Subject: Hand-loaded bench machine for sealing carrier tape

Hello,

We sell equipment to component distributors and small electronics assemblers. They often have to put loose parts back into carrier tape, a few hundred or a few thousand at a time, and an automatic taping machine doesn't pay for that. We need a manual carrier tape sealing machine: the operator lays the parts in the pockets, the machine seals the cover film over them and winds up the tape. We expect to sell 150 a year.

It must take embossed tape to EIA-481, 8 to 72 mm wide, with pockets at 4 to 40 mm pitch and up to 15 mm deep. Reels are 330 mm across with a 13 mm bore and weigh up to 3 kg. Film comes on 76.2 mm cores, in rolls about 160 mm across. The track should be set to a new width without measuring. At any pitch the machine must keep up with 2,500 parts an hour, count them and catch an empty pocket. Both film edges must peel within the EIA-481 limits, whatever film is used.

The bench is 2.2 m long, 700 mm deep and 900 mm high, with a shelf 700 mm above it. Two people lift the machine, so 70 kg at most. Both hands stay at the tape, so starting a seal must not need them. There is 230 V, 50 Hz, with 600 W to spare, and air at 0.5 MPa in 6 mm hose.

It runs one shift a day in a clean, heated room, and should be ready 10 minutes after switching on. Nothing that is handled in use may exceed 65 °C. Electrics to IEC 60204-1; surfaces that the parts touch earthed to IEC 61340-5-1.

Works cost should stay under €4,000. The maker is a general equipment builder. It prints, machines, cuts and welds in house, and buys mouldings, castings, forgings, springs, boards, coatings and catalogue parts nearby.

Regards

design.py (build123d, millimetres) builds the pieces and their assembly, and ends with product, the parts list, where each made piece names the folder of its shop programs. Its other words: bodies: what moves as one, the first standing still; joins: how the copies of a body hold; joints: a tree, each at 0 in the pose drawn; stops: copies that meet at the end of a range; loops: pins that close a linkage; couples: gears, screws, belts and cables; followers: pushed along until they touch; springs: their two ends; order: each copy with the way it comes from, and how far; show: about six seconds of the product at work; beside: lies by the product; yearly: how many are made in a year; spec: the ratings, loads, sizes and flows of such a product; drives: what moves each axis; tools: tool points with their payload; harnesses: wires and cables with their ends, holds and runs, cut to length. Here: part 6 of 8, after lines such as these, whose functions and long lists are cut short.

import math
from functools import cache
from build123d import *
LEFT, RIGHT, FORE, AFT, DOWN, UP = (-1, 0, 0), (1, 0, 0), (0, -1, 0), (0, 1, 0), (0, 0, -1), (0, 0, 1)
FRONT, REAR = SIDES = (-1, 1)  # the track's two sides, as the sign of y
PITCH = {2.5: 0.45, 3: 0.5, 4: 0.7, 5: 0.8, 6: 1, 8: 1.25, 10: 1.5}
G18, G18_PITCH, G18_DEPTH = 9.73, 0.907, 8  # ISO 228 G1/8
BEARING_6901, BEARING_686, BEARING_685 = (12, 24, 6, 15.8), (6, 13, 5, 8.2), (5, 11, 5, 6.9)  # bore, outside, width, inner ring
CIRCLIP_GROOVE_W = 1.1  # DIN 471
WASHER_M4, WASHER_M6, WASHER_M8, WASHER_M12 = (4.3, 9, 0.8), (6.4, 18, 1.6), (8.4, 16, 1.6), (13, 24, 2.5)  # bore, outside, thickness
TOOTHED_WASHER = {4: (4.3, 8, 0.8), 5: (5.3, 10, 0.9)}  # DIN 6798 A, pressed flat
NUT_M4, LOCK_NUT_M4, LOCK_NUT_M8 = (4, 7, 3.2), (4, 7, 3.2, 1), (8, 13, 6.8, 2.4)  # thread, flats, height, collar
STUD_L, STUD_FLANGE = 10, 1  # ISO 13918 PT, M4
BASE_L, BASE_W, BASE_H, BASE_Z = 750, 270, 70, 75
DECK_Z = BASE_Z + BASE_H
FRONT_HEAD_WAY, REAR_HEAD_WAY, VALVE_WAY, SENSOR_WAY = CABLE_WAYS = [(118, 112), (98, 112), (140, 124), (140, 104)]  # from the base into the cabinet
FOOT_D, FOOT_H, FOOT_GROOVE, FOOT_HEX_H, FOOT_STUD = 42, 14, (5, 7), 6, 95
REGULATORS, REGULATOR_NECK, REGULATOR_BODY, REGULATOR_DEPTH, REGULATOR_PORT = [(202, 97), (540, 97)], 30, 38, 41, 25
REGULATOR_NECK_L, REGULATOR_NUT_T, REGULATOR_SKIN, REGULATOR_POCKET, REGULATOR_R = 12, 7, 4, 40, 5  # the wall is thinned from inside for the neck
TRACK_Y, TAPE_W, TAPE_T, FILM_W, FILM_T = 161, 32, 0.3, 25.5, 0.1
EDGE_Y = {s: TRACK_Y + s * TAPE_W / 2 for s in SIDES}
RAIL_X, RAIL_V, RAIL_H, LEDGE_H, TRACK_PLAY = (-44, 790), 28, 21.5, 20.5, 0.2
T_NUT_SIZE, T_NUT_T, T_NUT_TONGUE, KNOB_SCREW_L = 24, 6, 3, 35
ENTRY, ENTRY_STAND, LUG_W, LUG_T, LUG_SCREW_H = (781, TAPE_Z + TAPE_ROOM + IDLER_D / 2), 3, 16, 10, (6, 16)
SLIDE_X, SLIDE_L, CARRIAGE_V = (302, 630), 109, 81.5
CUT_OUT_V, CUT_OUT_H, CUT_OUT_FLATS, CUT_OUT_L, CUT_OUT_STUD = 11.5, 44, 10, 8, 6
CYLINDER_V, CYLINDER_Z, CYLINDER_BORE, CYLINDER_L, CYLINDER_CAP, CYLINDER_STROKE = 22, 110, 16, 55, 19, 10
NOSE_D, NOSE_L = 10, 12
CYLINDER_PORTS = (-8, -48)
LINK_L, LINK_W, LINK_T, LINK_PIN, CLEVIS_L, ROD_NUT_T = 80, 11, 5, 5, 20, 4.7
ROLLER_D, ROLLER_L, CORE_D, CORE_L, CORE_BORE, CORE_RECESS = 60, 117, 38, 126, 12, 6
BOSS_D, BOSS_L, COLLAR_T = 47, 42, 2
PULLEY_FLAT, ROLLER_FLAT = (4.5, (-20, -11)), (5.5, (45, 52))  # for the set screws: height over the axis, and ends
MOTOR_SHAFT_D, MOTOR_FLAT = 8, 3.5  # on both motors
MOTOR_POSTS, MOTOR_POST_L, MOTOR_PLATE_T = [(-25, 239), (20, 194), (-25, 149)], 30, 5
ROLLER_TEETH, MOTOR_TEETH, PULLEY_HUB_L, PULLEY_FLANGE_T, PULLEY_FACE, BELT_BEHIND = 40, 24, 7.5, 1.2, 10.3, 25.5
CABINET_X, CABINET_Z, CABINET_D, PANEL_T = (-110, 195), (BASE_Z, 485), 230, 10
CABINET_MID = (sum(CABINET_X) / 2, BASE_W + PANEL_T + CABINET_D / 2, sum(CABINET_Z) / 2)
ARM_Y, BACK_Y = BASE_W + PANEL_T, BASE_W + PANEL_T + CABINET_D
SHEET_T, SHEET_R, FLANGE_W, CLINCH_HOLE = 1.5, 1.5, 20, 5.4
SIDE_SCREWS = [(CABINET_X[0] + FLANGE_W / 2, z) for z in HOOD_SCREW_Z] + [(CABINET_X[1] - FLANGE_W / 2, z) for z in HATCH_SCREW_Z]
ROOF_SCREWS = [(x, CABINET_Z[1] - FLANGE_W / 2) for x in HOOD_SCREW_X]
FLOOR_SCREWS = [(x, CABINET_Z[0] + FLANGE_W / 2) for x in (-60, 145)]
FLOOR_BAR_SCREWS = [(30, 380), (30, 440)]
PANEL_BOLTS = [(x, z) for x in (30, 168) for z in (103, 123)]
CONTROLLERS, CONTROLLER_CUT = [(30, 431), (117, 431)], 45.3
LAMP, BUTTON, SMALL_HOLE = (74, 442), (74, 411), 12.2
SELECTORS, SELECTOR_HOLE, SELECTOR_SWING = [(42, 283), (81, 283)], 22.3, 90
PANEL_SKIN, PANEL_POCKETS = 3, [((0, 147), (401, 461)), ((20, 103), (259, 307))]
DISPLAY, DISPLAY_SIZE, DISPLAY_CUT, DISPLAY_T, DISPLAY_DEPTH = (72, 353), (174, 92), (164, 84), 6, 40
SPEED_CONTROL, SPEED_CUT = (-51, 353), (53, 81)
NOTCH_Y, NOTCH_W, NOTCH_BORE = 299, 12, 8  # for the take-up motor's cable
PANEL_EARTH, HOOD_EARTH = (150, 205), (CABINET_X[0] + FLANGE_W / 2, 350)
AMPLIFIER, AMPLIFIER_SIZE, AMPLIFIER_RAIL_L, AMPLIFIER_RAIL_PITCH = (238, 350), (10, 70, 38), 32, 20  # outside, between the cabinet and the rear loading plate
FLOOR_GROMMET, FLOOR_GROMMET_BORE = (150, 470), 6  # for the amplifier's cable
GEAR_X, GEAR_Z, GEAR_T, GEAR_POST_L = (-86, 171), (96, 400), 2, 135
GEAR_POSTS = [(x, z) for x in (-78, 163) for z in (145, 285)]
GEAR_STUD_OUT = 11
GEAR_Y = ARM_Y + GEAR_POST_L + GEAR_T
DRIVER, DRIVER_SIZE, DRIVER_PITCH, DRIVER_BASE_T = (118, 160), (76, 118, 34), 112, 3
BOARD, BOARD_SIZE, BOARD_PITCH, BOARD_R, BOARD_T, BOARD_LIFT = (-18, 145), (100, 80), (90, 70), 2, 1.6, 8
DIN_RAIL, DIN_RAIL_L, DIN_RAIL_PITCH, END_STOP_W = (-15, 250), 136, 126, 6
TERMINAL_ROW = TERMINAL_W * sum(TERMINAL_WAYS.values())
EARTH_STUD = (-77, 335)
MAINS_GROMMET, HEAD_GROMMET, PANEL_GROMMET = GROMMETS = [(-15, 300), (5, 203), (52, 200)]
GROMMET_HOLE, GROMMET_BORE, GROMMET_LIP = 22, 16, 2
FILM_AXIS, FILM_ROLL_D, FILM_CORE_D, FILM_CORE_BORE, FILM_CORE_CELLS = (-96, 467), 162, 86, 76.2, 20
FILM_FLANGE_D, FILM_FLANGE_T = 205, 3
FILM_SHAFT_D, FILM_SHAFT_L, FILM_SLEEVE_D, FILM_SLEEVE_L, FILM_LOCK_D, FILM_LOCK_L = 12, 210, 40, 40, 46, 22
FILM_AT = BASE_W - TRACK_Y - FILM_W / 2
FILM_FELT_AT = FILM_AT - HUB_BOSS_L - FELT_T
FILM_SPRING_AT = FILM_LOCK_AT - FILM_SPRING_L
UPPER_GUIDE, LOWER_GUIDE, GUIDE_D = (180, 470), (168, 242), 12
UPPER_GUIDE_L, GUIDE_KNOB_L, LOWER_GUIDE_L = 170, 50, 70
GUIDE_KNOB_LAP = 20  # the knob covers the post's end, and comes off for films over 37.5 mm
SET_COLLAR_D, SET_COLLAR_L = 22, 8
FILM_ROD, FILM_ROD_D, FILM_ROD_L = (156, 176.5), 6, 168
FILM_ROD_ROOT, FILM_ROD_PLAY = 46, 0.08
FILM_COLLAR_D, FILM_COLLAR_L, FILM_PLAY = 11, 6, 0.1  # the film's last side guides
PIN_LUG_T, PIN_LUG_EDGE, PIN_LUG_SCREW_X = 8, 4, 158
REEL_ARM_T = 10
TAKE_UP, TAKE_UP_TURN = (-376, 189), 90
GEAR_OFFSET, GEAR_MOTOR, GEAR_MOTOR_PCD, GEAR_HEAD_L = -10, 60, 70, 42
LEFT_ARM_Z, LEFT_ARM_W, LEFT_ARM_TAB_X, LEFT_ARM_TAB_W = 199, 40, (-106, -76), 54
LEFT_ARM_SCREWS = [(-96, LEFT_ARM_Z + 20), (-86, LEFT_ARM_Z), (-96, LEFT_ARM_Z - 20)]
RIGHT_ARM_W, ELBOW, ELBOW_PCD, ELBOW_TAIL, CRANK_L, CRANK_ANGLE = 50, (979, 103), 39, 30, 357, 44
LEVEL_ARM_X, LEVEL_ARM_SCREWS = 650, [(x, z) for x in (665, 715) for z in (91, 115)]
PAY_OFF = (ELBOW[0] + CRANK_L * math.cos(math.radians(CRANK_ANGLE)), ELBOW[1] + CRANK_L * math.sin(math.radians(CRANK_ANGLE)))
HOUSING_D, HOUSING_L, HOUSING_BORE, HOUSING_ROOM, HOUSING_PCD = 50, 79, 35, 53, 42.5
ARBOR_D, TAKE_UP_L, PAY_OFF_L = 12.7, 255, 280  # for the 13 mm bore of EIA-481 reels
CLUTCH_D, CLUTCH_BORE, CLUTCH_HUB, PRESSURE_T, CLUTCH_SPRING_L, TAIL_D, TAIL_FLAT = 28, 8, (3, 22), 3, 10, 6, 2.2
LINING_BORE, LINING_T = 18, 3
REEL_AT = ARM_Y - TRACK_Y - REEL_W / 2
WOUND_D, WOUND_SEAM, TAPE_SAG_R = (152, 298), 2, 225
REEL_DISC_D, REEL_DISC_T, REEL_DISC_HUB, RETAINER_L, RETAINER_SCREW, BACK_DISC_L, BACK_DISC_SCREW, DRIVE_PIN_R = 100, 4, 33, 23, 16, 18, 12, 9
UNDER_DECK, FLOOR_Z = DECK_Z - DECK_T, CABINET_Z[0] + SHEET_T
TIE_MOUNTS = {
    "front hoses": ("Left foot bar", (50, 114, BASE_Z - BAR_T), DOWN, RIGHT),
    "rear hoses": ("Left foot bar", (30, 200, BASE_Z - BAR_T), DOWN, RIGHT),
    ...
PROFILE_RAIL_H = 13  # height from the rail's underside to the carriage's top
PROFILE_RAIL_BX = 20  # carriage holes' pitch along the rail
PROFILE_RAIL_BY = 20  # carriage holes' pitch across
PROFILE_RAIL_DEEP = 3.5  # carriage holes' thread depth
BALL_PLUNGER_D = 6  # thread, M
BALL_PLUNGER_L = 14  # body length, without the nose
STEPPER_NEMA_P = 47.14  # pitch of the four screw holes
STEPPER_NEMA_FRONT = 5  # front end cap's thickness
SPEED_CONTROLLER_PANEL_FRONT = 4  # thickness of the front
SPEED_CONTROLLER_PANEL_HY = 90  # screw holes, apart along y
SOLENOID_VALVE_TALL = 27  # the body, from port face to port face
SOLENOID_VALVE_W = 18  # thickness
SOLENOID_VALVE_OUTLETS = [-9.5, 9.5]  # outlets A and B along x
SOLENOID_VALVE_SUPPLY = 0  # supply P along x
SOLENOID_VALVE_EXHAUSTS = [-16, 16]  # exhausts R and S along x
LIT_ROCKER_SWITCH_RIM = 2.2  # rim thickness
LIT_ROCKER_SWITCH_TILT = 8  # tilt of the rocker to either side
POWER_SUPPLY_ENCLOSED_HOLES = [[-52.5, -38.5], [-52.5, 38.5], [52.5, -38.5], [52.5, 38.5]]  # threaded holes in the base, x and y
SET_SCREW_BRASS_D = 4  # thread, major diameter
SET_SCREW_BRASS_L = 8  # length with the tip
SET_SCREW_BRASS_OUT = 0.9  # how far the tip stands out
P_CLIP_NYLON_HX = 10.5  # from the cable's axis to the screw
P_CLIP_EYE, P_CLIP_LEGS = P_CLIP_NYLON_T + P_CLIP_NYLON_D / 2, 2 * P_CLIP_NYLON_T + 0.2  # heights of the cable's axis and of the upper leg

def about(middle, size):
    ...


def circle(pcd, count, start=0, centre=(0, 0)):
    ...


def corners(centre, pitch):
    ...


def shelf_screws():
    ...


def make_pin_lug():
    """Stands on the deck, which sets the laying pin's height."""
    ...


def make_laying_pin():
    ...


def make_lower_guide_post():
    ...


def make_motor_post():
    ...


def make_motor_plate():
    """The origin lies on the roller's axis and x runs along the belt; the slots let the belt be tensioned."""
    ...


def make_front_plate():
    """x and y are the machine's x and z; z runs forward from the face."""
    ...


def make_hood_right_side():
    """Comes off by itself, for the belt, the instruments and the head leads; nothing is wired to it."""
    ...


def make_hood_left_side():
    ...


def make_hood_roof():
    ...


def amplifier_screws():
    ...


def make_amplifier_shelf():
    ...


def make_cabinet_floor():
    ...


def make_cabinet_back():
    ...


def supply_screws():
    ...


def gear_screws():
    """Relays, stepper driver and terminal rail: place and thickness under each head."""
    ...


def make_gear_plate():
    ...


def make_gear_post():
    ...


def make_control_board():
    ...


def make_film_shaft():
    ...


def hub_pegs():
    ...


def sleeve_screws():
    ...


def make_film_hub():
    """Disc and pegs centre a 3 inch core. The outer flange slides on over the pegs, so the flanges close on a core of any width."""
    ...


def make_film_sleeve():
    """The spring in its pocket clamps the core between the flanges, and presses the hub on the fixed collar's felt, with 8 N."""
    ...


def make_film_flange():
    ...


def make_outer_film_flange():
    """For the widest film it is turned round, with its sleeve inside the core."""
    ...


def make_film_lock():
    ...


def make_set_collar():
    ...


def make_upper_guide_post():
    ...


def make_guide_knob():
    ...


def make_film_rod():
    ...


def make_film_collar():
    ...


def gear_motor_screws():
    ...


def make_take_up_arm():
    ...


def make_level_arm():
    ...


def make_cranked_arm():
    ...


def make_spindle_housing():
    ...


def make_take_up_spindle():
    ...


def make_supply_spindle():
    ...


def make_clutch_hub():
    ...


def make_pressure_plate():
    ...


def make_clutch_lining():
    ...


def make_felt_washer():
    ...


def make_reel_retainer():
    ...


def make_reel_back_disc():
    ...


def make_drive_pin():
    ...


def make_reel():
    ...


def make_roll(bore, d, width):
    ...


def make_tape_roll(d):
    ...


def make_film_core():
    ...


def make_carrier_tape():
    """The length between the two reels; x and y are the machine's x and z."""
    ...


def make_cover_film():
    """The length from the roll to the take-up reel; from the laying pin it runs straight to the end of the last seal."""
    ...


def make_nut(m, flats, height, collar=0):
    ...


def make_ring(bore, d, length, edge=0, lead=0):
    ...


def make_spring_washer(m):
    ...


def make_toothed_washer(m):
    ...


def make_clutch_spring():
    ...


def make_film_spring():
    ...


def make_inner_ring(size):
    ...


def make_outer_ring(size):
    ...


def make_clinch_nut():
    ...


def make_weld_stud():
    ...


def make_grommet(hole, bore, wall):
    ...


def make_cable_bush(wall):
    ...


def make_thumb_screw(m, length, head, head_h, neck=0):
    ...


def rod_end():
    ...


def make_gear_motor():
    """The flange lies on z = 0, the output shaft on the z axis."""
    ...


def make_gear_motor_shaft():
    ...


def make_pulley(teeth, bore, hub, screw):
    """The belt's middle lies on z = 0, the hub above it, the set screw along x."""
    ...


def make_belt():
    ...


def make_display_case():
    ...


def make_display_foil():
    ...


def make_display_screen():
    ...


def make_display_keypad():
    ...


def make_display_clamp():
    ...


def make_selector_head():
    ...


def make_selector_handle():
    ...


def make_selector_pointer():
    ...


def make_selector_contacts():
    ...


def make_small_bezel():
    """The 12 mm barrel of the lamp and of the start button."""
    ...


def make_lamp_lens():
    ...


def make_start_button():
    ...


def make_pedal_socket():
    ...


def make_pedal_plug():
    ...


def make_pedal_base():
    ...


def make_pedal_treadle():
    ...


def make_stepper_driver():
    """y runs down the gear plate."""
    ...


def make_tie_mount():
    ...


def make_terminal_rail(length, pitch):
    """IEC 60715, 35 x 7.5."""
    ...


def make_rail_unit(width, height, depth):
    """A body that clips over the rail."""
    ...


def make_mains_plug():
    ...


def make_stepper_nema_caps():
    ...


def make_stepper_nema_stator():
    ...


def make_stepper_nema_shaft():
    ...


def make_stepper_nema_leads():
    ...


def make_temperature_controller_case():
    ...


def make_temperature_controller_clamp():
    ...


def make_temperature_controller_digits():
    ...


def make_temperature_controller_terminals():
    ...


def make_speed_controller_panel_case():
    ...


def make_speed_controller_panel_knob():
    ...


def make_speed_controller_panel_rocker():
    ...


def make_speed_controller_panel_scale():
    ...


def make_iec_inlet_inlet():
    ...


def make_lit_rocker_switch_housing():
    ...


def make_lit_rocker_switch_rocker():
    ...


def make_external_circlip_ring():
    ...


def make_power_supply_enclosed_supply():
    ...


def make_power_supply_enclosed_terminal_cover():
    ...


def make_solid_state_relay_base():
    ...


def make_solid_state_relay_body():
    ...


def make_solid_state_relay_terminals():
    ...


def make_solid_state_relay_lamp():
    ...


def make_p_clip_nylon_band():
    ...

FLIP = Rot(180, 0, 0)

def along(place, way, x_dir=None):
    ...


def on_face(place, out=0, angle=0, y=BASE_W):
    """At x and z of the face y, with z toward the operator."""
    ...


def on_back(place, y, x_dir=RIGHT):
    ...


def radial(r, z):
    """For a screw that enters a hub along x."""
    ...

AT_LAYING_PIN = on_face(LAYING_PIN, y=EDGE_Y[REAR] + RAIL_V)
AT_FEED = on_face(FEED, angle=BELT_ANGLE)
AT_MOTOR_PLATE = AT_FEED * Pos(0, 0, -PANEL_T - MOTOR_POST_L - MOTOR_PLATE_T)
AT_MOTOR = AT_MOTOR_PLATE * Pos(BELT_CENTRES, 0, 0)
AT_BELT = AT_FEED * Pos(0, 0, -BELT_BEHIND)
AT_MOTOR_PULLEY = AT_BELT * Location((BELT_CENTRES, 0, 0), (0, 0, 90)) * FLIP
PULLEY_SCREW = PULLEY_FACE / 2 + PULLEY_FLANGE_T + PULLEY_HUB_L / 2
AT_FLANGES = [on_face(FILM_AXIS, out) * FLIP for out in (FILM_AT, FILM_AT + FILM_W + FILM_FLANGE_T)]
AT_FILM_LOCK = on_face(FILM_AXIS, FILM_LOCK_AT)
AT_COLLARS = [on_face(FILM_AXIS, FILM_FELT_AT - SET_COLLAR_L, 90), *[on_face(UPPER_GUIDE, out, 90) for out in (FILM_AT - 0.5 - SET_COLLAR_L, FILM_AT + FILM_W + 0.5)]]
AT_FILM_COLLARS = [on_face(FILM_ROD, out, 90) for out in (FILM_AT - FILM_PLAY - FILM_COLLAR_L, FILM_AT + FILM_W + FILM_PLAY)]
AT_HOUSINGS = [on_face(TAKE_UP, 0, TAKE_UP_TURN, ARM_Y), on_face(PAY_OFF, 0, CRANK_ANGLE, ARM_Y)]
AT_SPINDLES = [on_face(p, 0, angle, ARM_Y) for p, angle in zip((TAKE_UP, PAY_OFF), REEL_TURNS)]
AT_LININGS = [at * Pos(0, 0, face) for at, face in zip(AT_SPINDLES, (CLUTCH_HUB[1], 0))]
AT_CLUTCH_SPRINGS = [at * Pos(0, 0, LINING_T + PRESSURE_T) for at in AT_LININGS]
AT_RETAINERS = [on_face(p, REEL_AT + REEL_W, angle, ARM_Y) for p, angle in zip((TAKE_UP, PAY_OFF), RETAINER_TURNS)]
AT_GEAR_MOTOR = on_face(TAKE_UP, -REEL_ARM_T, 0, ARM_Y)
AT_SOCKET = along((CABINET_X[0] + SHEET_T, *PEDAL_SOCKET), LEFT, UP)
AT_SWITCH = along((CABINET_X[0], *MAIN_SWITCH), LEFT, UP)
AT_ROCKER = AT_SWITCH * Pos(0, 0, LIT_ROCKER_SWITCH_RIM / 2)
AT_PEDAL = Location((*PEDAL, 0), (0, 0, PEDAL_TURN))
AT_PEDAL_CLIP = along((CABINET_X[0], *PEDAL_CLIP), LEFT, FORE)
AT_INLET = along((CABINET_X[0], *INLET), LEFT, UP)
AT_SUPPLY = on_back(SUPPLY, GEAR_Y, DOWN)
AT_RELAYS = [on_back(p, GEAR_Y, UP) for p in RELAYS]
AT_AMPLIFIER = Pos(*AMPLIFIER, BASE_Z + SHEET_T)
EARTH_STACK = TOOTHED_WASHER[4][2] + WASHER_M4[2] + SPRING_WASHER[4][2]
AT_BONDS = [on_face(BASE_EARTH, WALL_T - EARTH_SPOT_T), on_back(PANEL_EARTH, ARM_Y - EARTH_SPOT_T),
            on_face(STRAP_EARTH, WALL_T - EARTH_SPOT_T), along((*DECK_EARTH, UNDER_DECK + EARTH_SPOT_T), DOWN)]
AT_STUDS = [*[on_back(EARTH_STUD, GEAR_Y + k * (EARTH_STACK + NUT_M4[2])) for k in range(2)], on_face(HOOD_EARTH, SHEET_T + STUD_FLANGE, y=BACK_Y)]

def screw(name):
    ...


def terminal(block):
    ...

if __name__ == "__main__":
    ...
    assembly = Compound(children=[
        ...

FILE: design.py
        AT_FEED * radial(ROLLER_FLAT[0] + 12, BOSS_L + COLLAR_T + (CORE_L - ROLLER_L) / 2) * screw("Roller set screw"),  # Roller set screw-1
        AT_FEED * Pos(0, 0, BOSS_L + COLLAR_T + CORE_L - CORE_RECESS) * make_ring(*WASHER_M6),  # Roller washer-1
        AT_FEED * Pos(0, 0, BOSS_L + COLLAR_T + CORE_L - CORE_RECESS + WASHER_M6[2]) * screw("Roller end screw"),  # Roller end screw-1
        AT_BELT * make_pulley(ROLLER_TEETH, 10, 28, 5),  # Roller pulley-1
        AT_BELT * radial(PULLEY_FLAT[0] + 8, PULLEY_SCREW) * screw("Roller pulley set screw"),  # Roller pulley set screw-1
        AT_BELT * make_belt(),  # Feed belt-1
        AT_MOTOR_PULLEY * make_pulley(MOTOR_TEETH, MOTOR_SHAFT_D, 16, 4),  # Motor pulley-1
        AT_MOTOR_PULLEY * radial(MOTOR_FLAT + 4, PULLEY_SCREW) * screw("Motor pulley set screw"),  # Motor pulley set screw-1
        *[on_back(p, ARM_Y) * make_motor_post() for p in MOTOR_POSTS],  # Motor post
        *[on_face(p, -5.5) * screw("Post screw") for p in MOTOR_POSTS],  # Post screw
        AT_MOTOR_PLATE * make_motor_plate(),  # Motor plate-1
        *[on_back(p, ARM_Y + MOTOR_POST_L + MOTOR_PLATE_T) * screw("Motor plate screw") for p in MOTOR_POSTS],  # Motor plate screw
        AT_MOTOR * make_stepper_nema_caps(),  # Feed motor caps-1
        AT_MOTOR * make_stepper_nema_stator(),  # Feed motor stator-1
        AT_MOTOR * make_stepper_nema_leads(),  # Feed motor leads-1
        AT_MOTOR * make_stepper_nema_shaft(),  # Feed motor shaft-1
        *[AT_MOTOR * Pos(*p, -STEPPER_NEMA_FRONT) * FLIP * screw("Feed motor screw") for p in corners((0, 0), (STEPPER_NEMA_P, STEPPER_NEMA_P))],  # Feed motor screw

        on_face((0, 0)) * make_front_plate(),  # Front plate-1
        *[on_back(p, ARM_Y) * screw("Front plate bolt") for p in PANEL_BOLTS],  # Front plate bolt
        *[on_back(p, ARM_Y) * make_cable_bush(PANEL_T) for p in CABLE_WAYS],  # Cabinet bush
        Pos(*CABINET_MID[:2], CABINET_Z[0]) * make_cabinet_floor(),  # Cabinet floor-1
        *[on_back(p, ARM_Y + SHEET_T) * screw("Floor screw") for p in FLOOR_SCREWS],  # Floor screw
        *[Pos(*p, CABINET_Z[0] + SHEET_T) * screw("Floor bar screw") for p in FLOOR_BAR_SCREWS],  # Floor bar screw
        Pos(*FLOOR_GROMMET, FLOOR_Z) * make_grommet(NOTCH_W, FLOOR_GROMMET_BORE, SHEET_T),  # Floor grommet-1
        along((CABINET_X[0], *CABINET_MID[1:]), RIGHT, DOWN) * make_hood_left_side(),  # Hood left side-1
        along((CABINET_X[1], *CABINET_MID[1:]), LEFT, UP) * make_hood_right_side(),  # Hood right side-1
        along((*CABINET_MID[:2], CABINET_Z[1]), DOWN, LEFT) * make_hood_roof(),  # Hood roof-1
        along((CABINET_X[0], NOTCH_Y, LEFT_ARM_Z), LEFT) * make_grommet(NOTCH_W, NOTCH_BORE, SHEET_T),  # Hood grommet-1
        *[on_back(p, ARM_Y + SHEET_T) * make_clinch_nut() for p in SIDE_SCREWS + ROOF_SCREWS],  # Front clinch nut
        *[on_face(p) * screw("Hood screw") for p in SIDE_SCREWS + ROOF_SCREWS],  # Hood screw
        *[on_face(p, SHEET_T, y=BACK_Y) * make_clinch_nut() for p in SIDE_SCREWS + ROOF_SCREWS + FLOOR_SCREWS],  # Back clinch nut
        on_face((0, 0), y=BACK_Y) * make_cabinet_back(),  # Cabinet back-1
        *[on_back(p, BACK_Y + SHEET_T) * screw("Back screw") for p in SIDE_SCREWS + ROOF_SCREWS + FLOOR_SCREWS],  # Back screw

        *[on_face(p) * make_temperature_controller_case() for p in CONTROLLERS],  # Temperature controller
        *[on_face(p) * make_temperature_controller_digits() for p in CONTROLLERS],  # Controller digits
        *[on_face(p) * make_temperature_controller_terminals() for p in CONTROLLERS],  # Controller terminals
        *[on_face(p) * make_temperature_controller_clamp() for p in CONTROLLERS],  # Controller clamp
        on_face(LAMP) * make_small_bezel(),  # Lamp body-1
        on_face(LAMP) * make_lamp_lens(),  # Lamp lens-1
        on_back(LAMP, BASE_W + PANEL_SKIN) * make_nut(12, 14, 3),  # Lamp nut-1
        on_face(BUTTON) * make_small_bezel(),  # Button body-1
        on_face(BUTTON) * make_start_button(),  # Start button-1
        on_back(BUTTON, BASE_W + PANEL_SKIN) * make_nut(12, 14, 3),  # Button nut-1
        on_face(DISPLAY) * make_display_case(),  # Display case-1
        on_face(DISPLAY, DISPLAY_T) * make_display_foil(),  # Display foil-1
        on_face(DISPLAY, DISPLAY_T) * make_display_screen(),  # Display screen-1
        on_face(DISPLAY, DISPLAY_T) * make_display_keypad(),  # Display keypad-1
        on_face(DISPLAY, -PANEL_T) * make_display_clamp(),  # Display clamp-1
        *[on_face(p) * make_selector_head() for p in SELECTORS],  # Selector head
        *[on_face(p, angle=-SELECTOR_SWING / 2) * make_selector_handle() for p in SELECTORS],  # Selector handle
        *[on_face(p, angle=-SELECTOR_SWING / 2) * make_selector_pointer() for p in SELECTORS],  # Selector pointer
        *[on_back(p, BASE_W + PANEL_SKIN) * make_nut(22, 27, 6) for p in SELECTORS],  # Selector nut
        *[on_face(p) * make_selector_contacts() for p in SELECTORS],  # Selector contacts
        on_face(SPEED_CONTROL) * make_speed_controller_panel_case(),  # Speed controller-1
        on_face(SPEED_CONTROL) * make_speed_controller_panel_knob(),  # Speed knob-1
        on_face(SPEED_CONTROL) * make_speed_controller_panel_rocker(),  # Speed controller switch-1
        on_face(SPEED_CONTROL) * make_speed_controller_panel_scale(),  # Speed scale-1
        *[on_face((SPEED_CONTROL[0], z), SPEED_CONTROLLER_PANEL_FRONT) * screw("Speed controller screw") for z in about(SPEED_CONTROL[1], SPEED_CONTROLLER_PANEL_HY)],  # Speed controller screw
        AT_SWITCH * make_lit_rocker_switch_housing(),  # Main switch-1
        AT_ROCKER * Rot(0, 2 * LIT_ROCKER_SWITCH_TILT, 0) * Pos(0, 0, -LIT_ROCKER_SWITCH_RIM / 2) * make_lit_rocker_switch_rocker(),  # Main rocker-1
        AT_INLET * make_iec_inlet_inlet(),  # Mains inlet-1
        AT_INLET * make_mains_plug(),  # Mains plug-1
        AT_SOCKET * make_pedal_socket(),  # Pedal socket-1
        AT_SOCKET * Pos(0, 0, SHEET_T) * make_nut(16, 19, 3),  # Socket nut-1
        AT_SOCKET * make_pedal_plug(),  # Pedal plug-1
        AT_PEDAL_CLIP * make_p_clip_nylon_band(),  # Pedal cable clip-1
        AT_PEDAL_CLIP * Pos(P_CLIP_NYLON_HX, 0, -SHEET_T) * FLIP * make_clinch_nut(),  # Side clinch nut-1
        AT_PEDAL_CLIP * Pos(P_CLIP_NYLON_HX, 0, P_CLIP_LEGS) * make_ring(*WASHER_M4),  # Pedal clip washer-1
        AT_PEDAL_CLIP * Pos(P_CLIP_NYLON_HX, 0, P_CLIP_LEGS + WASHER_M4[2]) * screw("Pedal clip screw"),  # Pedal clip screw-1
        AT_PEDAL * make_pedal_base(),  # Pedal base-1
        AT_PEDAL * make_pedal_treadle(),  # Pedal treadle-1

        *[on_back(p, ARM_Y + GEAR_STUD_OUT) * screw("Gear post stud") for p in GEAR_POSTS],  # Gear post stud
        *[on_back(p, ARM_Y) * make_gear_post() for p in GEAR_POSTS],  # Gear post
        on_face((0, 0), y=GEAR_Y) * make_gear_plate(),  # Gear plate-1
        *[on_back(p, GEAR_Y) * screw("Gear plate screw") for p in GEAR_POSTS],  # Gear plate screw
        AT_SUPPLY * make_power_supply_enclosed_supply(),  # Power supply-1
        AT_SUPPLY * make_power_supply_enclosed_terminal_cover(),  # Supply terminal cover-1
        *[on_face(p, GEAR_T, y=GEAR_Y) * screw("Supply screw") for p in supply_screws()],  # Supply screw
        *[at * make_solid_state_relay_base() for at in AT_RELAYS],  # Relay base
        *[at * make_solid_state_relay_body() for at in AT_RELAYS],  # Relay body
        *[at * make_solid_state_relay_terminals() for at in AT_RELAYS],  # Relay terminals
        *[at * make_solid_state_relay_lamp() for at in AT_RELAYS],  # Relay lamp
        on_back(DRIVER, GEAR_Y) * make_stepper_driver(),  # Stepper driver-1
        on_back(DIN_RAIL, GEAR_Y) * make_terminal_rail(DIN_RAIL_L, DIN_RAIL_PITCH),  # Terminal rail-1
        *[on_face(p, GEAR_T, y=GEAR_Y) * make_clinch_nut() for p, _ in gear_screws()],  # Gear clinch nut
        *[on_back(p, GEAR_Y + under) * screw("Gear screw") for p, under in gear_screws()],  # Gear screw
        terminal("Earth block-1"),  # Earth block-1
        terminal("Live block-1"),  # Live block-1
        terminal("Neutral block-1"),  # Neutral block-1
        *[terminal(f"Terminal-{k}") for k in (1, 2)],  # Terminal
        *[on_back((x, DIN_RAIL[1]), GEAR_Y) * make_rail_unit(END_STOP_W, 44, 33) for x in about(DIN_RAIL[0], TERMINAL_ROW + END_STOP_W)],  # End stop
        *[on_back(p, GEAR_Y) * make_grommet(GROMMET_HOLE, GROMMET_BORE, GEAR_T) for p in GROMMETS],  # Grommet
        Pos(AMPLIFIER[0], BASE_W, BASE_Z) * make_amplifier_shelf(),  # Amplifier shelf-1
        *[on_back(p, BASE_W + SHEET_T) * screw("Shelf screw") for p in shelf_screws()],  # Shelf screw
        AT_AMPLIFIER * make_terminal_rail(AMPLIFIER_RAIL_L, AMPLIFIER_RAIL_PITCH),  # Amplifier rail-1
        *[Pos(*p, BASE_Z + SHEET_T + 1) * screw("Amplifier rail screw") for p in amplifier_screws()],  # Amplifier rail screw
        *[Pos(*p, BASE_Z) * FLIP * make_clinch_nut() for p in amplifier_screws()],  # Shelf clinch nut
        AT_AMPLIFIER * make_rail_unit(*AMPLIFIER_SIZE),  # Fibre amplifier-1
        on_face(EARTH_STUD, GEAR_T, y=GEAR_Y) * screw("Earth stud"),  # Earth stud-1
        on_face(HOOD_EARTH, SHEET_T, y=BACK_Y) * make_weld_stud(),  # Hood stud-1
        *[at * make_toothed_washer(4) for at in AT_STUDS + AT_BONDS],  # Earth toothed washer
        *[at * Pos(0, 0, TOOTHED_WASHER[4][2]) * make_ring(*WASHER_M4) for at in AT_STUDS + AT_BONDS],  # Earth washer
        *[at * Pos(0, 0, EARTH_STACK) * FLIP * make_spring_washer(4) for at in AT_STUDS + AT_BONDS],  # Earth spring washer
        *[at * Pos(0, 0, EARTH_STACK) * make_nut(*NUT_M4) for at in AT_STUDS],  # Earth nut
        *[at * Pos(0, 0, EARTH_STACK) * screw("Earth screw") for at in AT_BONDS],  # Earth screw
        *[on_back(p, GEAR_Y - GEAR_T) * make_ring(3, 4.2, BOARD_LIFT) for p in corners(BOARD, BOARD_PITCH)],  # Board standoff
        on_back(BOARD, GEAR_Y - GEAR_T + BOARD_LIFT, LEFT) * make_control_board(),  # Control board-1
        *[on_back(p, GEAR_Y - GEAR_T + BOARD_LIFT + BOARD_T) * screw("Board screw") for p in corners(BOARD, BOARD_PITCH)],  # Board screw
        *[along(*mount) * make_tie_mount() for _, *mount in TIE_MOUNTS.values()],  # Tie mount

        on_face(FILM_AXIS) * make_film_shaft(),  # Film shaft-1
        *[at * make_set_collar() for at in AT_COLLARS],  # Set collar
        *[at * radial((GUIDE_D - 0.05) / 2 + 5, SET_COLLAR_L / 2) * screw("Collar set screw") for at in AT_COLLARS],  # Collar set screw
        on_face(FILM_AXIS, FILM_SPRING_AT) * make_film_spring(),  # Film spring-1
        on_face(FILM_AXIS, FILM_SPRING_AT - WASHER_M12[2]) * make_ring(*WASHER_M12),  # Film washer-1
        on_face(FILM_AXIS, FILM_FELT_AT) * make_felt_washer(),  # Felt washer-1
        AT_FLANGES[0] * make_film_flange(),  # Film flange-1
        AT_FLANGES[1] * make_outer_film_flange(),  # Outer film flange-1
        *[at * Pos(*p, FILM_FLANGE_T) * screw("Flange screw") for at, places in zip(AT_FLANGES, (hub_pegs(), sleeve_screws())) for p in places],  # Flange screw
        on_face(FILM_AXIS, FILM_AT) * make_film_hub(),  # Film hub-1
        on_face(FILM_AXIS, FILM_AT + FILM_W + FILM_FLANGE_T) * make_film_sleeve(),  # Film sleeve-1
        AT_FILM_LOCK * make_film_lock(),  # Film lock-1
        AT_FILM_LOCK * radial((FILM_SHAFT_D - 0.05) / 2 + 20, FILM_LOCK_L / 2) * make_thumb_screw(5, 20, 20, 14),  # Film lock screw-1
        on_face(UPPER_GUIDE) * make_upper_guide_post(),  # Upper guide post-1
        on_face(UPPER_GUIDE, UPPER_GUIDE_L - GUIDE_KNOB_LAP) * make_guide_knob(),  # Guide knob-1
        on_face(LOWER_GUIDE) * make_lower_guide_post(),  # Lower guide post-1
        on_face(FILM_ROD) * make_film_rod(),  # Film rod-1
        *[at * make_film_collar() for at in AT_FILM_COLLARS],  # Film collar
        *[at * radial((FILM_ROD_D - FILM_ROD_PLAY) / 2 + 3, FILM_COLLAR_L / 2) * screw("Film collar set screw") for at in AT_FILM_COLLARS],  # Film collar set screw

        AT_LAYING_PIN * make_pin_lug(),  # Pin lug-1
        *[on_back((PIN_LUG_SCREW_X, DECK_Z + h), EDGE_Y[REAR] + RAIL_V + PIN_LUG_T) * screw("Pin lug screw") for h in LUG_SCREW_H],  # Pin lug screw
        AT_LAYING_PIN * make_laying_pin(),  # Laying pin-1

        on_face(TAKE_UP, y=ARM_Y) * make_take_up_arm(),  # Take-up arm-1
        *[on_face(p, -5.5) * screw("Take-up arm screw") for p in LEFT_ARM_SCREWS],  # Take-up arm screw
        on_face(ELBOW) * make_level_arm(),  # Level arm-1
        *[on_back(p, ARM_Y) * screw("Level arm bolt") for p in LEVEL_ARM_SCREWS],  # Level arm bolt
        on_face(ELBOW, 0, CRANK_ANGLE, ARM_Y) * make_cranked_arm(),  # Cranked arm-1
        *[on_face(p, -4.5) * screw("Elbow screw") for p in circle(ELBOW_PCD, 4, 0, ELBOW)],  # Elbow screw
        AT_GEAR_MOTOR * make_gear_motor(),  # Take-up motor-1
        AT_SPINDLES[0] * Pos(0, 0, -REEL_ARM_T) * make_gear_motor_shaft(),  # Take-up motor shaft-1
        *[AT_GEAR_MOTOR * Pos(*p, -GEAR_HEAD_L) * FLIP * screw("Gear motor screw") for p in gear_motor_screws()],  # Gear motor screw
        AT_SPINDLES[0] * make_clutch_hub(),  # Clutch hub-1
        AT_SPINDLES[0] * radial(MOTOR_FLAT + 6, CLUTCH_HUB[0] + 8) * screw("Clutch set screw"),  # Clutch set screw-1
        *[at * make_spindle_housing() for at in AT_HOUSINGS],  # Spindle housing
        *[at * Pos(*p, -REEL_ARM_T) * FLIP * screw("Housing screw") for at in AT_HOUSINGS for p in circle(HOUSING_PCD, 3)],  # Housing screw
        *[at * Pos(0, 0, z) * make_outer_ring(BEARING_6901) for at in AT_SPINDLES for z in (HOUSING_L - BEARING_6901[2], HOUSING_ROOM)],  # Spindle bearing outer
        *[at * Pos(0, 0, z) * make_inner_ring(BEARING_6901) for at in AT_SPINDLES for z in (HOUSING_L - BEARING_6901[2], HOUSING_ROOM)],  # Spindle bearing inner
        AT_SPINDLES[0] * make_take_up_spindle(),  # Take-up spindle-1
        AT_SPINDLES[1] * make_supply_spindle(),  # Supply spindle-1
        *[at * Pos(0, 0, HOUSING_ROOM - CIRCLIP_GROOVE_W) * make_external_circlip_ring() for at in AT_SPINDLES],  # Spindle circlip
        *[at * make_clutch_lining() for at in AT_LININGS],  # Clutch lining
        *[at * Pos(0, 0, LINING_T) * make_pressure_plate() for at in AT_LININGS],  # Pressure plate
        *[at * make_clutch_spring() for at in AT_CLUTCH_SPRINGS],  # Clutch spring
        *[at * Pos(0, 0, CLUTCH_SPRING_L) * make_ring(*WASHER_M8) for at in AT_CLUTCH_SPRINGS],  # Tension washer
        *[at * Pos(0, 0, CLUTCH_SPRING_L + WASHER_M8[2] + sum(LOCK_NUT_M8[2:])) * FLIP * make_nut(*LOCK_NUT_M8) for at in AT_CLUTCH_SPRINGS],  # Tension nut
        *[at * Pos(0, 0, REEL_AT) * FLIP * make_reel_back_disc() for at in AT_SPINDLES],  # Reel back disc
        *[at * radial(ARBOR_D / 2 + 10, REEL_AT - BACK_DISC_SCREW) * screw("Back disc set screw") for at in AT_SPINDLES],  # Back disc set screw
        *[at * Pos(DRIVE_PIN_R, 0, REEL_AT) * make_drive_pin() for at in AT_SPINDLES],  # Drive pin
        *[at * make_reel_retainer() for at in AT_RETAINERS],  # Reel retainer
        *[at * radial(ARBOR_D / 2 + 16, RETAINER_SCREW) * make_thumb_screw(5, 16, 20, 14) for at in AT_RETAINERS],  # Retainer screw

        *[at * Pos(0, 0, REEL_AT) * make_reel() for at in AT_SPINDLES],  # Reel
        on_face(TAKE_UP, y=EDGE_Y[REAR]) * make_tape_roll(WOUND_D[0]),  # Sealed tape roll-1
        on_face(PAY_OFF, y=EDGE_Y[REAR]) * make_tape_roll(WOUND_D[1]),  # Empty tape roll-1
        on_face((0, 0), y=TRACK_Y) * make_carrier_tape(),  # Carrier tape-1
        on_face(FILM_AXIS, FILM_AT) * make_film_core(),  # Film core-1
        on_face(FILM_AXIS, FILM_AT) * make_roll(FILM_CORE_D, FILM_ROLL_D, FILM_W),  # Film roll-1
        on_face((0, 0), y=TRACK_Y) * make_cover_film(),  # Cover film-1
    ])


# Pieces

ALUMINIUM, STAINLESS, TURNED, STEEL = "aluminium 6061-T6", "stainless steel 304", "stainless steel 303", "mild steel S235"
CREAM, BLACK, WHITE, BRIGHT = "#d9dccb paint", "black plastic", "white plastic", "stainless steel"
MADE = {
    (STEEL, CREAM): ["Deck", "Front wall", "Rear wall", "Left wall", "Right wall", "Left foot bar", "Right foot bar"],
    (ALUMINIUM, "aluminium"): [
        "Front rail", "Rear rail", "Sensor bracket", "Entry lug", "Count block", "Pin wheel cap", "Front head arm", "Rear head arm", "Front shoe carrier",
        "Rear shoe carrier", "Front cylinder bracket", "Rear cylinder bracket", "Feed boss", "Roller core", "Motor plate", "Front plate", "Gear post",
        "Take-up arm", "Level arm", "Cranked arm", "Spindle housing", "Saddle", "Pin lug"],
    ("aluminium 5052-H32", "aluminium"): ["Rating plate"],
    (STAINLESS, BRIGHT): [
        "Loading plate", "Tape cover", "Pin wheel", "Nip lever", "Cabinet floor", "Hood left side", "Hood right side", "Hood roof",
        "Cabinet back", "Pressure plate", "Edge guide", "Amplifier shelf", "Seal guide", "Terminal plate"],
    (TURNED, BRIGHT): [
        "Entry post", "Count shaft", "Pivot stud", "Link stud", "Nip axle", "Feed shaft", "Motor post", "Film shaft", "Set collar", "Upper guide post", "Lower guide post",
        "Film rod", "Take-up spindle", "Supply spindle", "Clutch hub", "Film collar", "Drive pin", "Nip wheel", "Guide pin", "Laying pin"],
    ("stainless spring steel 301", BRIGHT): ["Slotted disc", "Trim spring"],
    (STEEL, "blackened steel"): ["T-nut", "Rail key"],
    (STEEL, "zinc steel"): ["Link"],
    ("galvanised steel DX51D", "zinc steel"): ["Gear plate"],
    ("tool steel O1", "steel"): ["Anvil", "Seal bar"],
    ("brass C360", "brass"): ["Front shoe", "Rear shoe"],
    ("mica sheet", "#c2a86e plastic"): ["Insulating pad", "Head guard"],
    ("mica sheet", "#b9b4a4 plastic"): ["Terminal lid"],
    ("rubber PU", "#7d6b30 plastic"): ["Roller tyre"],
    ("acetal (POM)", BLACK): ["Guide roller", "Guide knob"],
    ("acetal (POM)", WHITE): ["Film hub", "Film sleeve", "Film lock", "Reel back disc", "Reel retainer"],
    ("PC", "clear"): ["Film flange", "Outer film flange"],
    ("felt", "#d8d2c0 plastic"): ["Felt washer"],
    ("cork", "#a9814f plastic"): ["Clutch lining"],
    ("spring steel", "steel"): ["Return spring", "Nip spring", "Clutch spring", "Film spring"],
    ("FR4", "#1d6b3a plastic"): ["Control board"],
}
STANDARD = {
    "Foot nut": "ISO4032 M10", "Disc nut": "ISO4032 M5", "Rod nut": "ISO4032 M5", "Earth nut": "ISO4032 M4", "Fibre nut": "ISO4035 M4", "Nose nut": "ISO4035 M10x1",
    "Tension nut": "ISO7040 M8", "Cover washer": "ISO7089 M4", "Earth washer": "ISO7089 M4", "Film washer": "ISO7089 M12", "Rail dowel": "ISO2338 5x16",
    "Tension washer": "ISO7089 M8", "Gear clinch nut": "CLINCH M4", "Roller clip": "DIN6799 6", "Pivot clip": "DIN6799 6", "Link clip": "DIN6799 4",
    "Clevis clip": "DIN6799 4", "Front clinch nut": "CLINCH M4", "Back clinch nut": "CLINCH M4", "Shelf clinch nut": "CLINCH M4", "Board standoff": "STANDOFF M3x8",
    "Trim washer": "ISO7089 M4", "Pivot wave washer": "DIN137 M8", "Lead clip washer": "ISO7089 M4", "Pedal clip washer": "ISO7089 M4", "Side clinch nut": "CLINCH M4",
    **{f"{place} bearing {ring}": f"BEARING {number}" for place, number in (("Nip", 685), ("Feed", 6901), ("Spindle", 6901)) for ring in ("inner", "outer")},
}


def thread(male, d, start, way, length, pitch=None):
    return {"male": male, "d": d, "pitch": pitch or PITCH[d], "from": list(start), "to": [a + b * length for a, b in zip(start, way)]}


def male(d, z0, z1, pitch=None):
    return thread(True, d, (0, 0, z0), UP, z1 - z0, pitch)


def female(d, z0, z1, pitch=None, at=(0, 0)):
    return thread(False, d, (*at, z0), UP, z1 - z0, pitch)


def port(start, way):
    return thread(False, G18, start, way, G18_DEPTH, G18_PITCH)


def unit(bought, *parts):
    """A bought unit; each part is its name, material, finish, grams and threads."""
    return {name: {"bought": bought, "material": material, "finish": finish, "grams": grams, **({"threads": threads} if threads else {})}
            for name, material, finish, grams, *threads in parts}


def work(bought, *parts):
    return {name: {**piece, "prop": True} for name, piece in unit(bought, *parts).items()}


BOUGHT = {
    **unit("levelling foot M10 x 75, pad 42", ("Levelling foot", "steel", "brass", 185, male(10, FOOT_H + FOOT_HEX_H, FOOT_STUD))),
    **unit("panel pressure gauge 40, 0 to 1 MPa, front flange, M5 port", ("Gauge case", "steel", "#15151c paint", 60, female(5, -32, -26)),
           ("Gauge dial", "aluminium", "white paint", 4), ("Gauge pointer", "aluminium", "black paint", 0.1), ("Gauge glass", "acrylic", "clear", 1.3)),
    **unit("panel air regulator G1/8, 0.05 to 0.85 MPa, neck M30 x 1.5, 12 long",
           ("Regulator body", "aluminium", "black paint", 130, male(REGULATOR_NECK, 2 - REGULATOR_SKIN, REGULATOR_NECK_L - REGULATOR_SKIN, 1.5), port((0, 0, -REGULATOR_DEPTH), UP),
            *[port((s * REGULATOR_BODY / 2, 0, -REGULATOR_PORT), (-s, 0, 0)) for s in (-1, 1)]),
           ("Regulator nut", "POM", BLACK, 5, female(REGULATOR_NECK, 0, REGULATOR_NUT_T, 1.5)), ("Regulator knob", "POM", BLACK, 12)),
    **unit("pneumatic solenoid valve 5/2, G1/8, 24 V DC",
           ("Valve body", "aluminium", "aluminium", 58, *[port((x, SOLENOID_VALVE_TALL / 2, SOLENOID_VALVE_W / 2), FORE) for x in SOLENOID_VALVE_OUTLETS],
            *[port((x, -SOLENOID_VALVE_TALL / 2, SOLENOID_VALVE_W / 2), AFT) for x in (SOLENOID_VALVE_SUPPLY, *SOLENOID_VALVE_EXHAUSTS)]),
           ("Valve ends", "POM", BLACK, 8), ("Valve coil", "PA66", BLACK, 55)),
    **unit("push-in fitting G1/8, 6 mm hose",
           *[(f"{place} fitting", "brass", "nickel", 9, male(G18, -6, 0, G18_PITCH)) for place in ("Regulator", "Gauge port", "Valve outlet", "Valve inlet", "Filter")]),
    **unit("push-in fitting M5, 6 mm hose", *[(f"{place} fitting", "brass", "nickel", 6, male(5, -4, 0)) for place in ("Gauge", "Cylinder")]),
    **unit("exhaust throttle with silencer G1/8", ("Silencer", "brass", "brass", 14, male(G18, -6, 0, G18_PITCH))),
    **unit("push-in tee for 6 mm hose, with fixing lug", ("Air tee", "POM", BLACK, 8)),
    **unit("air filter G1/8, 5 micron, with drain", ("Filter head", "aluminium", "grey paint", 95, *[port((20 * s, 20, 0), (-s, 0, 0)) for s in (-1, 1)]),
           ("Filter bowl", "polycarbonate", "clear", 22)),
    **unit("air cylinder 16 x 10, double acting, nose M10 x 1, ports M5",
           ("Cylinder body", "aluminium", BRIGHT, 42, male(NOSE_D, 0, NOSE_L, 1), *[thread(False, 5, (CYLINDER_CAP / 2, 0, z), LEFT, 5.5) for z in CYLINDER_PORTS]),
           ("Cylinder rod", STAINLESS, "chrome", 15, male(5, rod_end() - 16, rod_end()))),
    **unit("rod clevis M5 with pin, DIN 71752", ("Clevis", "steel", "zinc steel", 9, thread(False, 5, (-CLEVIS_L, 0, 0), RIGHT, 10)), ("Clevis pin", "steel", "zinc steel", 2.4)),
    **unit("knurled knob screw M6 x 35, head 18", ("Clamp knob", "steel", BLACK, 14, male(6, -KNOB_SCREW_L, 0))),
    **unit("knurled thumb screw M4 x 8", ("Cover top screw", TURNED, BRIGHT, 5.5, male(4, -8, 0))),
    **unit("knurled thumb screw M4 x 10", ("Cover front screw", TURNED, BRIGHT, 5.7, male(4, -10, 0))),
    **unit("knurled thumb screw M4 x 25", ("Trim screw", TURNED, BRIGHT, 11.5, male(4, -25, 0))),
    **unit("knurled knob screw M5 x 20, head 20", ("Film lock screw", "steel", BLACK, 9, male(5, -20, 0))),
    **unit("knurled knob screw M5 x 16, head 20", ("Retainer screw", "steel", BLACK, 8, male(5, -16, 0))),
    **unit("all-metal self-locking nut M4, DIN 980", ("Trim nut", "steel", "zinc steel", 0.9, female(4, 0, sum(LOCK_NUT_M4[2:])))),
    **unit("shoulder screw 4 x 10, M3, 12.9", ("Seal bar pin", "alloy steel 12.9", "blackened steel", 2.1, male(3, -7, -2))),
    **unit(f"profile rail and carriage miniature 12, long, {SLIDE_L} long, 3.72 kN", ("Slide rail", "bearing steel", "ground steel", 71),
           ("Slide carriage", "bearing steel", "ground steel", 54,
            *[female(3, PROFILE_RAIL_H - PROFILE_RAIL_DEEP, PROFILE_RAIL_H, at=p) for p in corners((0, 0), (PROFILE_RAIL_BX, PROFILE_RAIL_BY))])),
    **unit("ball plunger M6 x 14, slot, steel, 7 to 14 N", ("Ball plunger body", "mild steel", "blackened steel", 2.36, male(BALL_PLUNGER_D, -BALL_PLUNGER_L, 0)),
           ("Ball plunger ball", "hardened steel", "hardened steel", 0.175)),
    **unit("spring lock washer M4, DIN 7980, square section, 4.1 x 7 x 1.2", *[(f"{place} spring washer", "zinc steel", "zinc steel", 0.19) for place in ("Shoe", "Earth")]),
    **unit("spring lock washer M5, DIN 7980, square section, 5.1 x 8.8 x 1.6", ("Head spring washer", "zinc steel", "zinc steel", 0.42)),
    **unit("serrated lock washer M4, DIN 6798 A", ("Earth toothed washer", "zinc steel", "zinc steel", 0.15)),
    **unit("serrated lock washer M5, DIN 6798 A", ("Head toothed washer", "zinc steel", "zinc steel", 0.3)),
    **unit("PTFE washer 5.2 x 10 x 0.8", ("Nip washer", "PTFE", WHITE, 0.1)),
    **unit("large washer M6, ISO 7093", ("Roller washer", "steel", "zinc steel", 2.8)),
    **unit("large or penny washer ISO7093 M4, 12 x 1, zinc steel", ("Guide washer", "mild steel", "zinc steel", 0.77)),
    **unit("wrapped composite bush 8 x 10 x 8",
           *[(f"{place} guide bush", "mild steel strip with sintered bronze and PTFE lining", "tin-plated steel", 1.7) for place in ("Inner", "Outer")]),
    **unit("set screw with brass tip M4 x 8, socket 2", ("Shoe lock screw", "steel, 45H", "black steel", 0.46, male(SET_SCREW_BRASS_D, SET_SCREW_BRASS_OUT, SET_SCREW_BRASS_L)),
           ("Shoe lock tip", "brass", "brass", 0.046)),
    **unit("shoulder screw 5 x 6, M4, 12.9", ("Nip pivot", "steel", "blackened steel", 3.4, male(4, -8, -2))),
    **unit("flanged ball bearing F686-ZZ, 6 x 13 x 5", ("Count bearing outer", "steel", "steel", 2), ("Count bearing inner", "steel", "steel", 1)),
    **unit("flanged sintered bush 8 x 12 x 8, flange 16 x 2", *[(f"{place} pivot bush", "bronze", "bronze", 4.5) for place in ("Inner", "Outer")]),
    **unit("shaft circlip DIN 471 12 x 1, groove 11.5 x 1.1", *[(f"{place} circlip", "spring steel", "blackened steel", 0.5) for place in ("Feed", "Spindle")]),
    **unit("cartridge heater 8 x 70 with cold end, PTFE leads and earth lead, 230 V 150 W", ("Heater", STAINLESS, BRIGHT, 14.8), ("Heater sleeve", "glass fibre", "#b8302a plastic", 1)),
    **unit("screw-in thermal cut-out M4 with PTFE leads, opens at 240 C, self-holding, 250 V 2.5 A", ("Thermal cut-out", "brass", "nickel", 4, male(4, -CUT_OUT_STUD, 0))),
    **unit("screw-in thermocouple type K, M4", ("Thermocouple", STAINLESS, BRIGHT, 4, male(4, -8, 0))),
    **unit("reflective fibre sensor head M4 with lens, two fibres, range 15 to 40", ("Fibre head", "brass", "nickel", 2, male(4, 0, 16))),
    **unit("fibre sensor amplifier for 35 mm rail, 24 V DC, NPN", ("Fibre amplifier", "ABS", BLACK, 25)),
    **unit("fork light barrier, 5 mm slot, 24 V DC, NPN", ("Fork sensor", "PBT", BLACK, 3)),
    **unit("NEMA stepper motor 23, 56 x 56, D shaft 8, 1.2 N m", ("Feed motor caps", "aluminium", "aluminium", 105.8), ("Feed motor stator", "steel", "black paint", 584.8),
           ("Feed motor shaft", "steel", "steel", 9.4), ("Feed motor leads", "PVC", BLACK, 0.2)),
    **unit("toothed belt pulley 40-3M-09, bore 10", ("Roller pulley", "aluminium", "aluminium", 45.7, thread(False, 5, (5, 0, PULLEY_SCREW), RIGHT, 9))),
    **unit("toothed belt pulley 24-3M-09, bore 8", ("Motor pulley", "aluminium", "aluminium", 14.3, thread(False, 4, (4, 0, PULLEY_SCREW), RIGHT, 4))),
    **unit("timing belt HTD 3M, 9 x 300", ("Feed belt", "rubber", "black rubber", 7)),
    **unit("AC gear motor 60 x 60, 230 V 6 W, with tachometer, gearbox 36:1", ("Take-up motor", "aluminium", "dark grey paint", 1050), ("Take-up motor shaft", "steel", "steel", 16)),
    **unit("panel speed controller for AC gear motor 6 W, 230 V", ("Speed controller", "ABS", "#3a3a3e plastic", 190), ("Speed knob", "ABS", BLACK, 6),
           ("Speed controller switch", "ABS", BLACK, 2.5), ("Speed scale", "ABS", "#c8682c plastic", 0.01)),
    **unit("panel temperature controller 48 x 48, 12 V output for SSR", ("Temperature controller", "ABS", BLACK, 110), ("Controller clamp", "POM", WHITE, 6),
           ("Controller digits", "acrylic", "red, lit", 0.2), ("Controller terminals", "brass", "nickel", 6.6)),
    **unit("text display panel 192 x 64 with keys, 24 V DC 4 W, RS-232", ("Display case", "ABS", "#8d949c plastic", 330), ("Display foil", "PET", "#5c859c plastic", 7),
           ("Display screen", "glass", "#2458f0, lit", 3), ("Display keypad", "PET", "#3d5f80 plastic", 1.5), ("Display clamp", "steel", "zinc steel", 40)),
    **unit("selector switch 22 mm, 2 positions, 10 A 230 V", ("Selector head", "PA66", BLACK, 14, male(22, -12, 0, 1)), ("Selector handle", "PA66", BLACK, 6),
           ("Selector pointer", "PA66", WHITE, 0.1), ("Selector nut", "PA66", BLACK, 2, female(22, 0, 6, 1)), ("Selector contacts", "PA66", "grey plastic", 18)),
    **unit("pilot lamp 12 mm, red LED, 24 V DC", ("Lamp body", "brass", "chrome", 7, male(12, -14, 0, 0.75)), ("Lamp lens", "polycarbonate", "#7a1420 plastic", 1),
           ("Lamp nut", "brass", "nickel", 1.4, female(12, 0, 3, 0.75))),
    **unit("push button 12 mm, green, 1 make contact, 24 V 2 A", ("Button body", "brass", "chrome", 8, male(12, -14, 0, 0.75)), ("Start button", "PA66", "#1f7a58 plastic", 0.6),
           ("Button nut", "brass", "nickel", 1.4, female(12, 0, 3, 0.75))),
    **unit("lit rocker switch 31 x 25, cut-out 28.5 x 22, 2-pole, 16 A, 230 V", ("Main switch", "PA66", BLACK, 11.2), ("Main rocker", "polycarbonate", "red plastic", 3.8)),
    **unit("IEC appliance inlet C14 with fuse T 3.15 A, solder tags, snap-in, 1.5 mm panel", ("Mains inlet", "PA66", BLACK, 15)),
    **unit("moulded C13 plug of the mains cord, 10 A 250 V", ("Mains plug", "PVC", BLACK, 28)),
    **unit("circular panel socket GX16, 2 pins", ("Pedal socket", "zinc", "nickel", 9, male(16, 0, 11.5, 1)), ("Socket nut", "zinc", "nickel", 2, female(16, 0, 3, 1))),
    **unit("circular cable plug GX16, 2 pins", ("Pedal plug", "zinc", "nickel", 16, female(16, 4.5, 11.5, 1))),
    **unit("foot switch, 1 changeover contact, 10 A 250 V", ("Pedal base", "steel", "black paint", 120), ("Pedal treadle", "steel", "black paint", 70)),
    **unit("enclosed power supply 24 V 108 W, 4.5 A, 129 x 97 x 30",
           ("Power supply", "aluminium", "aluminium", 338, *[female(3, 0, 1.5, at=p) for p in POWER_SUPPLY_ENCLOSED_HOLES]),
           ("Supply terminal cover", "polycarbonate", "clear", 2)),
    **unit("solid state relay 10 A, 24 to 380 V AC, control 3 to 32 V DC", ("Relay base", "aluminium", "aluminium", 20.5), ("Relay body", "PBT", BLACK, 75),
           ("Relay terminals", "brass", "nickel", 7.6), ("Relay lamp", "acrylic", "red plastic", 0.01)),
    **unit("stepper driver 20 to 50 V DC, 4.2 A, step and direction", ("Stepper driver", "aluminium", "black paint", 270)),
    **unit("mounting rail 35 x 7.5, IEC 60715, 136 long", ("Terminal rail", "steel", "zinc steel", 48)),
    **unit("mounting rail 35 x 7.5, IEC 60715, 32 long", ("Amplifier rail", "steel", "zinc steel", 11)),
    **unit("rail terminal 2.5 mm2, 24 A", ("Terminal", "PA66", "grey plastic", 8)),
    **unit("rail earth terminal block, 6 ways bridged, 2.5 mm2", ("Earth block", "PA66", "#9bb832 plastic", 62)),
    **unit("rail terminal block, 7 ways bridged, 2.5 mm2, 24 A", ("Live block", "PA66", "grey plastic", 60)),
    **unit("rail terminal block, 5 ways bridged, 2.5 mm2, 24 A", ("Neutral block", "PA66", "blue plastic", 43)),
    **unit("end stop for 35 mm rail", ("End stop", "PA66", "grey plastic", 6)),
    **unit("grommet for a 22 hole in 2 mm sheet, bore 16", ("Grommet", "rubber", "black rubber", 2.2)),
    **unit("snap-in cable bush for a 14 hole in 8 mm plate, bore 11", ("Deck bush", "PA66", BLACK, 0.9)),
    **unit("snap-in cable bush for a 14 hole in 10 mm plate, bore 11", ("Cabinet bush", "PA66", BLACK, 1)),
    **unit("slit grommet for a 12 notch in 1.5 mm sheet, bore 8", ("Hood grommet", "rubber", "black rubber", 0.8)),
    **unit("grommet for a 12 hole in 1.5 mm sheet, bore 6", ("Floor grommet", "rubber", "black rubber", 0.8)),
    **unit("weld stud M4 x 10, ISO 13918 PT", ("Hood stud", STAINLESS, BRIGHT, 1.1, male(4, STUD_FLANGE, STUD_L))),
    **unit("nylon P-clip 5 mm, 10 wide, M4, natural", *[(name, "PA6", WHITE, 0.6) for name in ("Lead clip", "Pedal cable clip")]),
    **unit("ceramic terminal block, 4 poles, finger-safe, 2.5 mm2, 450 V, 24 A, to 350 C", ("Head terminal block", "steatite ceramic", "#d8d4c6 plastic", 24)),
